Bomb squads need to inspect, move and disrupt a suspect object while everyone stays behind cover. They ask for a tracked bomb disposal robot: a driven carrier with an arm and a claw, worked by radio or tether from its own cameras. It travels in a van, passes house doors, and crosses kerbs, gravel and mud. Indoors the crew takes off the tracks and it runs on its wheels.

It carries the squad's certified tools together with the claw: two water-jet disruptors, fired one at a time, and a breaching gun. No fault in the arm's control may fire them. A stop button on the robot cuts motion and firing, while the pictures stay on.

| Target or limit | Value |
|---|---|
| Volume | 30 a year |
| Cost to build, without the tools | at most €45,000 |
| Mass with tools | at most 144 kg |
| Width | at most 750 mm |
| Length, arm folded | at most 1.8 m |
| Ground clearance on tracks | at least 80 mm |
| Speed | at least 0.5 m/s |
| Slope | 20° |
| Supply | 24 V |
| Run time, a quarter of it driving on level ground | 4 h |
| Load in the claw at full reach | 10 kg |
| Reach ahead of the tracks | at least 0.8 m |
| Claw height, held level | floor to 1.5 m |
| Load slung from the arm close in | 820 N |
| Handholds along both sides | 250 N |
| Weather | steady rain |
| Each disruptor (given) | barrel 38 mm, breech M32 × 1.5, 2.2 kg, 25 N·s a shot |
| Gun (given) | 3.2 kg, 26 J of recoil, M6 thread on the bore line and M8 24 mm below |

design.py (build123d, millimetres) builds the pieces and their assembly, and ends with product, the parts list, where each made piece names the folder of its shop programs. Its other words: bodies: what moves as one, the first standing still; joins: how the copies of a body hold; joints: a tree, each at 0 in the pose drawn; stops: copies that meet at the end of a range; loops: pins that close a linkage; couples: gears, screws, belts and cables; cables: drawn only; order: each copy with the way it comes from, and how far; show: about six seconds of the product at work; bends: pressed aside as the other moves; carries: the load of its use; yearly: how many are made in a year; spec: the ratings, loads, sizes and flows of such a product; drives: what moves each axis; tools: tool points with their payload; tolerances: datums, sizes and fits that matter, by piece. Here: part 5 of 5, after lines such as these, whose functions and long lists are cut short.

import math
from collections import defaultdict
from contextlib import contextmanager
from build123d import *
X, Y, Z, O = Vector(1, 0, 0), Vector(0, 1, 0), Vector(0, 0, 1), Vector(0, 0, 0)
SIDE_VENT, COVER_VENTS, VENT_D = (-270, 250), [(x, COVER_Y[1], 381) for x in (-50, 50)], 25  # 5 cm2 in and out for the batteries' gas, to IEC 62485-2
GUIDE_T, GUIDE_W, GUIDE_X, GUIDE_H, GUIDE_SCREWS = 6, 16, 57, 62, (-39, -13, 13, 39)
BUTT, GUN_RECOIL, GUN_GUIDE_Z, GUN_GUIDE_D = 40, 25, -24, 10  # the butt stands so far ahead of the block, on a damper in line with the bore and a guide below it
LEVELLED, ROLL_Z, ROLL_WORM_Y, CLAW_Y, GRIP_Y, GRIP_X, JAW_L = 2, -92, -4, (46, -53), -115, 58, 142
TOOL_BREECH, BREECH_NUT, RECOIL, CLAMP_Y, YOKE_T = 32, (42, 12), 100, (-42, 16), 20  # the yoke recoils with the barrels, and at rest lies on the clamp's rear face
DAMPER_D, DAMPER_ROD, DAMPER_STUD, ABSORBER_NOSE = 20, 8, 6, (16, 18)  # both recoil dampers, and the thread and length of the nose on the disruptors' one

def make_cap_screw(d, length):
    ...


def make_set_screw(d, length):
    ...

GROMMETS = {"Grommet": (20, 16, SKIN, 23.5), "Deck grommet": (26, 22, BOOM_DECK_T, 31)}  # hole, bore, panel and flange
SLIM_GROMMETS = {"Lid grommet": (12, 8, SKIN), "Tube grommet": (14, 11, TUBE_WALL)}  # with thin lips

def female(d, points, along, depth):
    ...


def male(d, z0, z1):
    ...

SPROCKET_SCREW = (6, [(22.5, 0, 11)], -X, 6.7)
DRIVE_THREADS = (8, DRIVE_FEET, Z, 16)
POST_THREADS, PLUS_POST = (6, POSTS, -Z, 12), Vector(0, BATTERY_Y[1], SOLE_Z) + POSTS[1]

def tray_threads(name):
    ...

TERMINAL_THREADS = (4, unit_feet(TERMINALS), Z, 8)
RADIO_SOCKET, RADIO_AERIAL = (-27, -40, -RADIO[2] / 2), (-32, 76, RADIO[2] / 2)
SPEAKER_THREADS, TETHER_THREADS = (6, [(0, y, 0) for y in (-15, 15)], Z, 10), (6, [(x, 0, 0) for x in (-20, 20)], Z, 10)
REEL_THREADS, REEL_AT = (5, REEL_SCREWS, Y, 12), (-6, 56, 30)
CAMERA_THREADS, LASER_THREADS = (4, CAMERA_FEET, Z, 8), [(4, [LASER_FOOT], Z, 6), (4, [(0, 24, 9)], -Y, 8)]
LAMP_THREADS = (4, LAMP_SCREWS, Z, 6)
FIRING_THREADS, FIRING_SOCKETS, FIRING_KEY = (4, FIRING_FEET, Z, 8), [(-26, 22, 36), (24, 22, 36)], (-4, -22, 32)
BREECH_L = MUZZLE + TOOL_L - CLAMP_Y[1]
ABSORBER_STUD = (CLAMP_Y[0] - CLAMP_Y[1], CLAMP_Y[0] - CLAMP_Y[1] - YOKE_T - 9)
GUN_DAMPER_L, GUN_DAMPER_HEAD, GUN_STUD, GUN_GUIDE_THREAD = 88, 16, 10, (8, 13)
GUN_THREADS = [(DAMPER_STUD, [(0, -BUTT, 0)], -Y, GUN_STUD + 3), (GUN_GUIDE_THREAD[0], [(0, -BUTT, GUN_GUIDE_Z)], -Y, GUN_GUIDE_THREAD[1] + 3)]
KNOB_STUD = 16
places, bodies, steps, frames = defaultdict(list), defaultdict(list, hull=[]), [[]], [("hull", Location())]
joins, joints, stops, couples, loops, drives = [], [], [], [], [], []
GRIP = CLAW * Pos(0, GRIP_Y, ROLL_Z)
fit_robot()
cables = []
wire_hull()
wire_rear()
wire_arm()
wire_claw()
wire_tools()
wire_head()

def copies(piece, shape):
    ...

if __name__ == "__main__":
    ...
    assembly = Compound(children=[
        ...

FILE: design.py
        *copies("Cap screw M5x55", make_cap_screw(5, 55)),  # Cap screw M5x55
        *copies("Cap screw M5x65", make_cap_screw(5, 65)),  # Cap screw M5x65
        *copies("Set screw M4x8", make_set_screw(4, 8)),  # Set screw M4x8
        *copies("Set screw M4x12", make_set_screw(4, 12)),  # Set screw M4x12
    ])

GREY, WHITE, BLUE, BLACK, PAINT = "#c3cdd8 paint", "#ececf2 paint", "#59648c paint", "black anodised", "black paint"
SHEET, BAR, MILD, STAINLESS = "aluminium 5052-H32", "aluminium 6061-T6", "mild steel S235", "stainless steel 304"
MADE = {
    (SHEET, GREY): "Hull side, Hull pan, Bulkhead, Actuator lug, Rear deck, Boot panel, Lid sill, Nose sill, Boot plate, Nose lid, Deck cover, Radio bracket",
    (BAR, GREY): "Deck ledge, Cover ledge, Battery ledge, Lid catch",
    (SHEET, WHITE): "Junction box, Junction lid, Head tray, Head face, Head hood",
    (SHEET, "aluminium"): "Electronics tray, Camera shelf, Battery strap",
    (SHEET, BLACK): "Sight bracket, Wheel cover",
    (BAR, "aluminium"): "Battery stop, Axle housing, Torque arm, Tensioner plate, Roll spacer, Lift middle spacer, Lift end spacer, Elbow middle spacer, Elbow end spacer, Boom end spacer",
    (BAR, BLACK): "Rail spacer, Arm plate, Arm tie, Boom rail, Lifting eye, Boom deck, Actuator post, Reel plate, Breech block, Knuckle, Head gearbox, Claw block, Claw plate, Roll sleeve, "
                  "Grip body, Finger, Jaw spacer, Tool cheek, Clamp cheek, Cheek spacer, Barrel clamp, Sight plate, Pan yoke, Tensioner post",
    (MILD, PAINT): "Side rail, Rear rail, Rail arm, Rail post, Rail foot, Rear shelf, Speaker shelf",
    ("structural steel S355", "blackened steel"): "Claw tube, Tool tube, Slide lug, Recoil yoke",
    ("alloy steel 42CrMo4", "steel"): "Stub axle, Drive axle, Worm, Roll worm",
    ("alloy steel 42CrMo4", "nickel"): "Arm shaft, Boom shaft",  # hardened and tempered: the actuators bend them to 360 MPa
    (STAINLESS, "stainless steel"): "Axle sleeve, Shoulder shaft, Jaw shaft, Jaw",
    ("stainless steel 420", "stainless steel"): "Tilt shaft",  # the one in the tool mount takes the disruptors' recoil
    (SHEET, BLUE): "Track guide, Splice guide",
    ("acetal (POM)", "white plastic"): "Journal, Barrel ring, Tensioner",
    ("acetal (POM)", "black plastic"): "Slide guide",
    ("rubber NR", "black rubber"): "Track belt, Cleat",  # the belt has two plies of fabric in it
    ("rubber EPDM", "black rubber"): "Boot",
    ("foam", "black foam"): "Nose gasket, Side gasket, Sill gasket, Cover gasket, Strap pad, Battery pad",
    ("ASA", "#c3cdd8 plastic"): "Nose hood",
    ("FR4", "green"): "Motor board",
}
pieces = {name: {"folder": name.lower().replace(" ", "_"), "material": material, "finish": finish} for (material, finish), names in MADE.items() for name in names.split(", ")}


def buy(sold_as, **parts):
    """The parts of one bought unit, each with its material, finish, grams and threads."""
    for name, (material, finish, grams, *threads) in parts.items():
        pieces[name.replace("_", " ")] = {"bought": sold_as, "material": material, "finish": finish, "grams": grams, **({"threads": threads[0]} if threads else {})}


for name in list(places):
    if " screw M" in name or "nut M" in name:
        standard = {"Cap": "ISO4762", "Button": "ISO7380", "Set": "ISO4026", "Sunk": "ISO10642", "Lock": "ISO10511"}[name.split()[0]]
        pieces[name] = {"bought": f"{standard} {name.split()[-1]}", "finish": "stainless steel"}
pieces.update({"Dowel": {"bought": "ISO2338 8x16"}, "Clinch nut": {"bought": "CLINCH M4"}, "Standoff": {"bought": "STANDOFF M3x8"}, "Gland": {"bought": "GLAND M16", "finish": "grey plastic"},
               "Bearing 6205 inner ring": {"bought": "BEARING 6205"}, "Bearing 6205 outer ring": {"bought": "BEARING 6205"}})
buy("sealed ball bearing 6808-2RS, 40 x 52 x 7", Bearing_6808_inner_ring=("bearing steel", "steel", 12), Bearing_6808_outer_ring=("bearing steel", "steel", 21))
buy("sealed ball bearing 6809-2RS, 45 x 58 x 7", Bearing_6809_inner_ring=("bearing steel", "steel", 15), Bearing_6809_outer_ring=("bearing steel", "steel", 25))
buy("sealed angular contact ball bearing 7903, 30 degrees, 17 x 30 x 7", Bearing_7903_inner_ring=("bearing steel", "steel", 6), Bearing_7903_outer_ring=("bearing steel", "steel", 11))
buy("shim ring DIN 988 22 x 30 x 0.5", Worm_shim=("steel", "steel", 1.3))
buy("throated worm wheel, module 2, 20 teeth, 16 wide, for a single-start right-hand worm 25, hexagon bore 14", Worm_wheel=("aluminium bronze CuAl10Fe5Ni5", "bronze", 135))
buy("throated worm wheel, module 2, 27 teeth, 16 wide, for a single-start right-hand worm 25, bore 40, keyway 4", Roll_wheel=("aluminium bronze CuAl10Fe5Ni5", "bronze", 135))
buy("large washer ISO7093 M6, 18 x 1.6", Washer_M6=("stainless steel", "stainless steel", 2.8))
buy("penny washer M8, 30 x 1.5", Washer_M8=("stainless steel", "dark grey stainless steel", 7.7))
buy("shaft end washer 8.4 x 32 x 4", Hub_washer=("steel", "blackened steel", 23))
buy("button head screw M8 x 20, A2-70, with a locking patch to DIN 267-28", Hub_screw=("stainless steel", "dark grey stainless steel", 10, male(8, 0, -20)))
buy("shoulder screw 12 x 40, M10, ISO 7379, 12.9", Shoulder_screw=("alloy steel 12.9", "blackened steel", 58, male(10, -3, -16)))
buy("low mushroom head shoulder screw, head 15, shoulder 8 x 5, M6 x 5.5, with a locking patch", Track_screw=("stainless steel", "stainless steel", 6, male(6, 0, 0.5 - GUIDE_T)))
buy("coach bolt DIN 603 M8 x 25, 8.8", Coach_bolt=("steel", "zinc steel", 16, male(8, -7, -25)))
buy("screw plug DIN908 M16x1.5, steel, hexagon socket 8", Screw_plug=("steel", "zinc steel", 23, male(16, 0, -12)))
buy("round-ended feather key 8 x 7, 40 long", Axle_key=("steel C45", "steel", 17))
buy("round-ended feather key 4 x 4, 10 long", Roll_key=("steel C45", "steel", 1.2))
buy("bore circlip DIN 472 52 x 2, groove 55 x 2.15", Bore_circlip=("spring steel", "blackened steel", 8))
buy("spiral retaining ring without lugs for a 40 shaft, 44.3 x 1.7, groove 37.5 x 1.85", Shaft_circlip=("spring steel", "blackened steel", 6))
buy("rotary shaft seal 32 x 47 x 7, type A, nbr", Shaft_seal=("rubber NBR", "black rubber", 11))
buy("flanged sintered bush 20 x 24 x 20, flange 28 x 2", Pivot_bush=("sintered bronze", "bronze", 21))
buy("tube end plug for tube 16 x 16 x 1-2", Tube_plug=("LDPE", "black plastic", 2))
for name, (hole, bore, panel, _) in GROMMETS.items():
    buy(f"rubber grommet for a {hole} mm hole, {hole} x {bore}, {panel} mm panel", **{name: ("rubber EPDM", "black rubber", hole / 10)})
for name, (hole, bore, panel) in SLIM_GROMMETS.items():
    buy(f"slim rubber grommet, 1.5 mm lips, hole {hole}, bore {bore}, panel {panel}", **{name: ("rubber EPDM", "black rubber", 1)})
buy("ribbed open end bush for tube 25 x 25 x 3, bore 15", Tube_bush=("LDPE", "black plastic", 3))
buy("spacer washer 4.3 x 9 x 1.6", Boot_spacer=("stainless steel", "stainless steel", 0.6))
buy("M23 circular socket, jam nut mount, 19 ways, 8 A a contact", Socket=("aluminium", "#6f6250 paint", 18, male(20, 0, -12) + male(23, 3, 15)))
buy("M23 circular socket, square flange 36, 19 ways, 8 A a contact", Flanged_socket=("aluminium", "#c3cdd8 paint", 22, male(23, 3, 15)))
buy("jam nut M20 x 1.5", Panel_nut=("brass", "nickel", 7, female(20, [O], Z, 4)))
buy("jam nut M25 x 1.5", Vent_nut=("plastic", "grey plastic", 3, female(VENT_D, [O], Z, 4)))
buy("jam nut M16 x 1.5", Gland_nut=("plastic", "grey plastic", 1, female(16, [O], Z, 4)))
buy("hooded enclosure vent M25 x 1.5 with a gauze, 2.6 cm2", Vent=("plastic", "grey plastic", 9, male(VENT_D, 0, -11)))
buy("one-hole moulded cable clamp, bore 6, 12 wide, for M5", Reel_cable_clamp=("PA6", "black plastic", 1.2))
buy("M23 circular cable plug, keyed, 19 ways, 8 A a contact", Plug=("aluminium", "#a39478 paint", 36, female(23, [Z * 6], Z, 9)))
buy("dust cap for an M23 socket", Socket_cap=("aluminium", "dark grey paint", 9, female(23, [Z * 6], Z, 9)))
buy("toggle latch 55 x 22, wire bail, stainless, 300 N", Latch=("stainless steel", "stainless steel", 14))
buy("pneumatic wheel 4.00-6, 320 x 100, steel rim, keyed bore 25, 180 kg", Tyre=("rubber", "black rubber", 1250), Rim=("steel", "#dce8f5 paint", 1150), Valve=("rubber", "black rubber", 8))
buy("sprocket 08B-1, 20 teeth, bore 25, keyway 8", Sprocket=("steel C45", "steel", 370, female(*SPROCKET_SCREW)))
buy("roller chain 08B-1, simplex, 76 pitches", Drive_chain=("steel", "grey steel", 675))
buy("two-part rubber mount 30 x 11 with a steel sleeve, hole 20, plate 10, M8, 1 kN", Mount_rubber=("rubber", "black rubber", 9), Mount_sleeve=("steel", "zinc steel", 14))
buy("right-angle dc gear motor 24 V 450 W 24 A, 80:1, 37 rpm, 80 N m, hollow shaft 25, spring-applied brake",
    Drive_gearbox=("aluminium", "aluminium", 2700, female(*DRIVE_THREADS)), Drive_motor=("steel", PAINT, 3600), Drive_output=("steel", "steel", 600))
buy("electric linear actuator 24 V 7 A, 3000 N, 20 mm/s, stroke 330, self-locking, end switches and potentiometer", Lift_actuator=("aluminium", "aluminium", 1900), Lift_rod=("stainless steel", "chrome", 750))
buy("electric linear actuator 24 V 7 A, 3000 N, 20 mm/s, stroke 220, self-locking, end switches and potentiometer", Elbow_actuator=("aluminium", "#9eabbc paint", 1750), Elbow_rod=("stainless steel", "chrome", 550))
buy("electric linear actuator 24 V 3 A, 1500 N, 15 mm/s, stroke 300, self-locking to 4500 N, end switches and potentiometer", Reach_actuator=("aluminium", PAINT, 920), Reach_rod=("stainless steel", "chrome", 520))
buy("planetary gear motor 32 mm with square flange, 24 V 2.2 A, 35 rpm, 7.5 N m, keyed shaft 8, multi-turn absolute SSI encoder", Slow_gearmotor=("steel", "#a39c8c paint", 350), Slow_motor_shaft=("steel", "steel", 14))
buy("planetary gear motor 32 mm with square flange, 24 V 2.2 A, 120 rpm, 2.2 N m, keyed shaft 8, multi-turn absolute SSI encoder", Fast_gearmotor=("steel", "#6c7078 paint", 320), Fast_motor_shaft=("steel", "steel", 14))
buy("flanged slip ring, 12 ways, 5 A", Slip_ring=("aluminium", BLACK, 75), Slip_ring_rotor=("plastic", "black plastic", 20))
buy("sealed lead-acid battery 12 V 35 Ah, size U1", Battery=("lead and ABS", "dark grey plastic", 11200, female(*POST_THREADS)))
buy("battery terminal fuse 80 A 58 V on its block, with a cap", Battery_fuse=("plastic and copper", "red plastic", 70))
buy("dual dc motor controller 24 V, 2 x 60 A, with brake outputs", Drive_controller=("aluminium", "#2a4fa0 paint", 480, female(*tray_threads("Drive controller"))))
buy("dc contactor 24 V coil, 100 A", Contactor=("plastic", "black plastic", 380, female(*tray_threads("Contactor"))))
buy("dc converter 24 V to 12 V, 10 A", Converter=("aluminium", "aluminium", 230, female(*tray_threads("Converter"))))
buy("video and audio switch with an RS-485 hub, 12 V 0.1 A, eight keyed ports, each with its own fuse", Signal_hub=("aluminium", BLACK, 160, female(*tray_threads("Signal hub"))))
buy("blade fuse block 32 V, two buses of three ways and a return bus, with 3 x 20 A and 2 x 10 A fuses", Fuse_block=("plastic", "black plastic", 150, female(*tray_threads("Fuse block"))))
buy("relay module, coil 24 V 0.04 A, 1 NO 10 A, one switched and one direct output, each with a 5 A fuse", Firing_relay=("plastic", "black plastic", 90, female(*tray_threads("Firing relay"))))
buy("terminal block, 16 ways, 6 A", Terminal_block=("plastic", "grey plastic", 45, female(*TERMINAL_THREADS)))
buy("emergency stop button 22 mm, 40 mm head, twist release, 2 NC, 10 A", Stop_button=("plastic", "red plastic", 60, male(22, 0, -14)))
buy("panel key switch 22 mm, 2 positions, maintained, 1 NO, 10 A", Key_switch=("zinc", "chrome", 75, male(22, 0, -14)))
buy("ring nut M22 x 1", Switch_nut=("plastic", "black plastic", 3, female(22, [O], Z, 6)))
buy("command and video radio with three aerial ports, in a flanged IP65 case, 12 V 2 A", Radio=("aluminium", WHITE, 1500, female(8, [RADIO_AERIAL], -Z, 12) + [{"male": True, "d": 23, "pitch": 1, "from": list(RADIO_SOCKET), "to": list(Vector(RADIO_SOCKET) - Z * 15)}]))
buy("rubber aerial 420 mm, stud M8", Radio_aerial=("rubber and brass", "#1c2038 plastic", 90, male(8, 0, -10)))
buy("video mast aerial 630 mm, stud M8", Mast_aerial=("aluminium", "aluminium", 220, male(8, 0, -14)))
buy("whip aerial 1200 mm, stud M8", Whip_aerial=("stainless steel", "stainless steel", 130, male(8, 0, -14)))
buy("horn loudspeaker 76 mm with its amplifier, 12 V 1 A", Speaker=("ABS", "black plastic", 420, female(*SPEAKER_THREADS)))
buy("fibre-optic tether reel, 150 m, with modem, 12 V 0.5 A", Tether_reel=("aluminium", PAINT, 1300, female(*TETHER_THREADS)))
buy("spring cable reel, 0.5 m, 16 ways, 5 A", Reel_box=("aluminium", "#a5a59c paint", 230, female(*REEL_THREADS)), Reel_drum=("steel", "#a89a4a paint", 170))
buy("aiming camera 12 V 0.2 A, IP67", Aiming_camera=("aluminium", "dark grey paint", 110, female(*CAMERA_THREADS)), Aiming_camera_lens=("glass", "grey steel", 5))
buy("aiming camera with lamp and its own cable gland, 12 V 0.3 A, IP67", Tool_camera=("aluminium", "dark grey paint", 130, female(*CAMERA_THREADS)), Tool_camera_lens=("glass", "grey steel", 5))
buy("claw camera with lamp, 12 V 0.3 A, IP67", Claw_camera=("aluminium", PAINT, 130), Claw_camera_lens=("glass", "grey steel", 5))
buy("driving camera with infrared LEDs, 12 V 0.3 A", Nose_camera=("plastic", "#2c3350 plastic", 50))
buy("zoom camera block, 12 V 0.5 A", Head_camera=("plastic and glass", "black plastic", 260), Lens_ring=("aluminium", "aluminium", 20))
buy("aiming laser, class 2, 12 V 0.05 A", Laser_sight=("aluminium", PAINT, 30, [t for holes in LASER_THREADS for t in female(*holes)]), Laser_nose=("aluminium", "white paint", 6))
buy("LED spot lamp 24 V 10 W", Spot_lamp=("aluminium", PAINT, 230, female(*LAMP_THREADS)), Spot_bezel=("aluminium", "chrome", 40))
buy("LED flood lamp 24 V 6 W", Flood_lamp=("aluminium", PAINT, 190, female(*LAMP_THREADS)), Flood_face=("PC", "#f0e0e0 plastic", 10))

buy("certified two-channel tool interface box with arming key and coded arm-then-fire circuit, one channel at a time, separate 12 V firing input", Firing_box=("aluminium", PAINT, 280, female(*FIRING_THREADS) + [
    {"male": True, "d": 23, "pitch": 1, "from": list(p), "to": list(Vector(p) + Y * 15)} for p in FIRING_SOCKETS]))
buy("certified water-jet disruptor, barrel 38 mm, breech threaded M32 x 1.5", Disruptor=("stainless steel", PAINT, 1900, male(TOOL_BREECH, 0, BREECH_L - YOKE_T + 2)), Disruptor_nozzle=("stainless steel", "stainless steel", 330))
buy("knurled ring nut M32 x 1.5, 42 x 12", Breech_nut=("stainless steel", "stainless steel", 54, female(TOOL_BREECH, [O], Z, BREECH_NUT[1])))
buy("hydraulic shock absorber, pull type, body 20, nose M16 x 1.5, rod end M6, stroke 100, 300 J a stroke, damped return on a 120 N spring",
    Shock_absorber=("steel", "blackened steel", 220, male(ABSORBER_NOSE[0], 0, -ABSORBER_NOSE[1])), Absorber_plunger=("steel", "chrome", 90, male(DAMPER_STUD, *ABSORBER_STUD)))
buy("hydraulic shock absorber M20 x 1.5, rod end M6, stroke 25, 40 J a stroke, damped return on a 60 N spring",
    Gun_damper=("steel", "blackened steel", 140, male(DAMPER_D, 0, GUN_DAMPER_L - 8)), Gun_damper_rod=("steel", "chrome", 28, male(DAMPER_STUD, -GUN_RECOIL, -GUN_RECOIL - GUN_STUD)))
buy("shoulder screw 10 x 80, M8, ISO 7379, 12.9", Gun_guide=("alloy steel 12.9", "blackened steel", 64, male(GUN_GUIDE_THREAD[0], 0, -GUN_GUIDE_THREAD[1])))
buy("certified remote breaching gun with its 12 V solenoid", Breaching_gun=("steel", "#2b2e28 paint", 2900, [t for holes in GUN_THREADS for t in female(*holes)]), Gun_solenoid=("steel", "brass", 320))
buy("clamping lever 90, stud M8 x 18", Clamping_lever=("zinc", "#3a3e55 paint", 110, male(8, 0, -18)))
buy("hand knob 48, stud M8 x 16", Knob=("plastic and steel", "black plastic", 35, male(8, 0, -KNOB_STUD)))
for name in ("Bore circlip", "Shaft circlip", "Grommet"):
    pieces[name]["flexible"] = True

product = {
    "name": "Tracked bomb disposal robot",
    "yearly": 30,
    "pieces": pieces,
    "bodies": bodies,
    "joins": joins,
    "joints": joints,
    "stops": stops,
    "loops": loops,
    "couples": couples,
    "drives": drives,
    "tools": [{"on": "Jaw-1", "at": list((GRIP * Pos(0, 10 - JAW_L, 0)).position), "payload_kg": 10}],
    "bends": [[f"Boot-{k}", f"Lift {part}-{k}"] for k in (1, 2) for part in ("actuator", "rod")],
    "tolerances": {"together": [["Cheek spacer", cheek] for cheek in ("Clamp cheek", "Tool cheek")]},
    "cables": cables,
    "order": steps[0],
    "carries": [{"on": ["Boom deck-1"], "newtons": 820}],  # the close-in lift, at any angle of the elbow; the lifting eye takes it with the elbow at 0 degrees or more
    "spec": {"grams": 144000, "volts": 24, "run_hours": 4},
    "show": [
        {"move": {"right rear wheel": 270, "left rear wheel": 270, "pan": 50, "tilt": 25, "grip": 36}, "seconds": 1.3},
        {"move": {"shoulder": 38, "wrist": -38, "claw slide": 150, "tool tilt": -38, "pan": 0, "tilt": 0}, "seconds": 1.6},
        {"move": {"grip": 8}, "seconds": 0.5},
        {"move": {"shoulder": 5, "elbow": -16, "wrist": 10, "claw slide": 0, "claw roll": 180}, "seconds": 1.6},
        {"move": {"right rear wheel": 360, "left rear wheel": 180, "tool slide": 250, "tool tilt": 20, "pan": -40}, "seconds": 1.2},
        {"move": {"recoil": RECOIL - 5}, "seconds": 0.1},
        {"move": {"recoil": 0}, "seconds": 0.4},
        {"move": {"gun recoil": GUN_RECOIL - 2}, "seconds": 0.1},
        {"move": {"gun recoil": 0}, "seconds": 0.2},
    ],
}
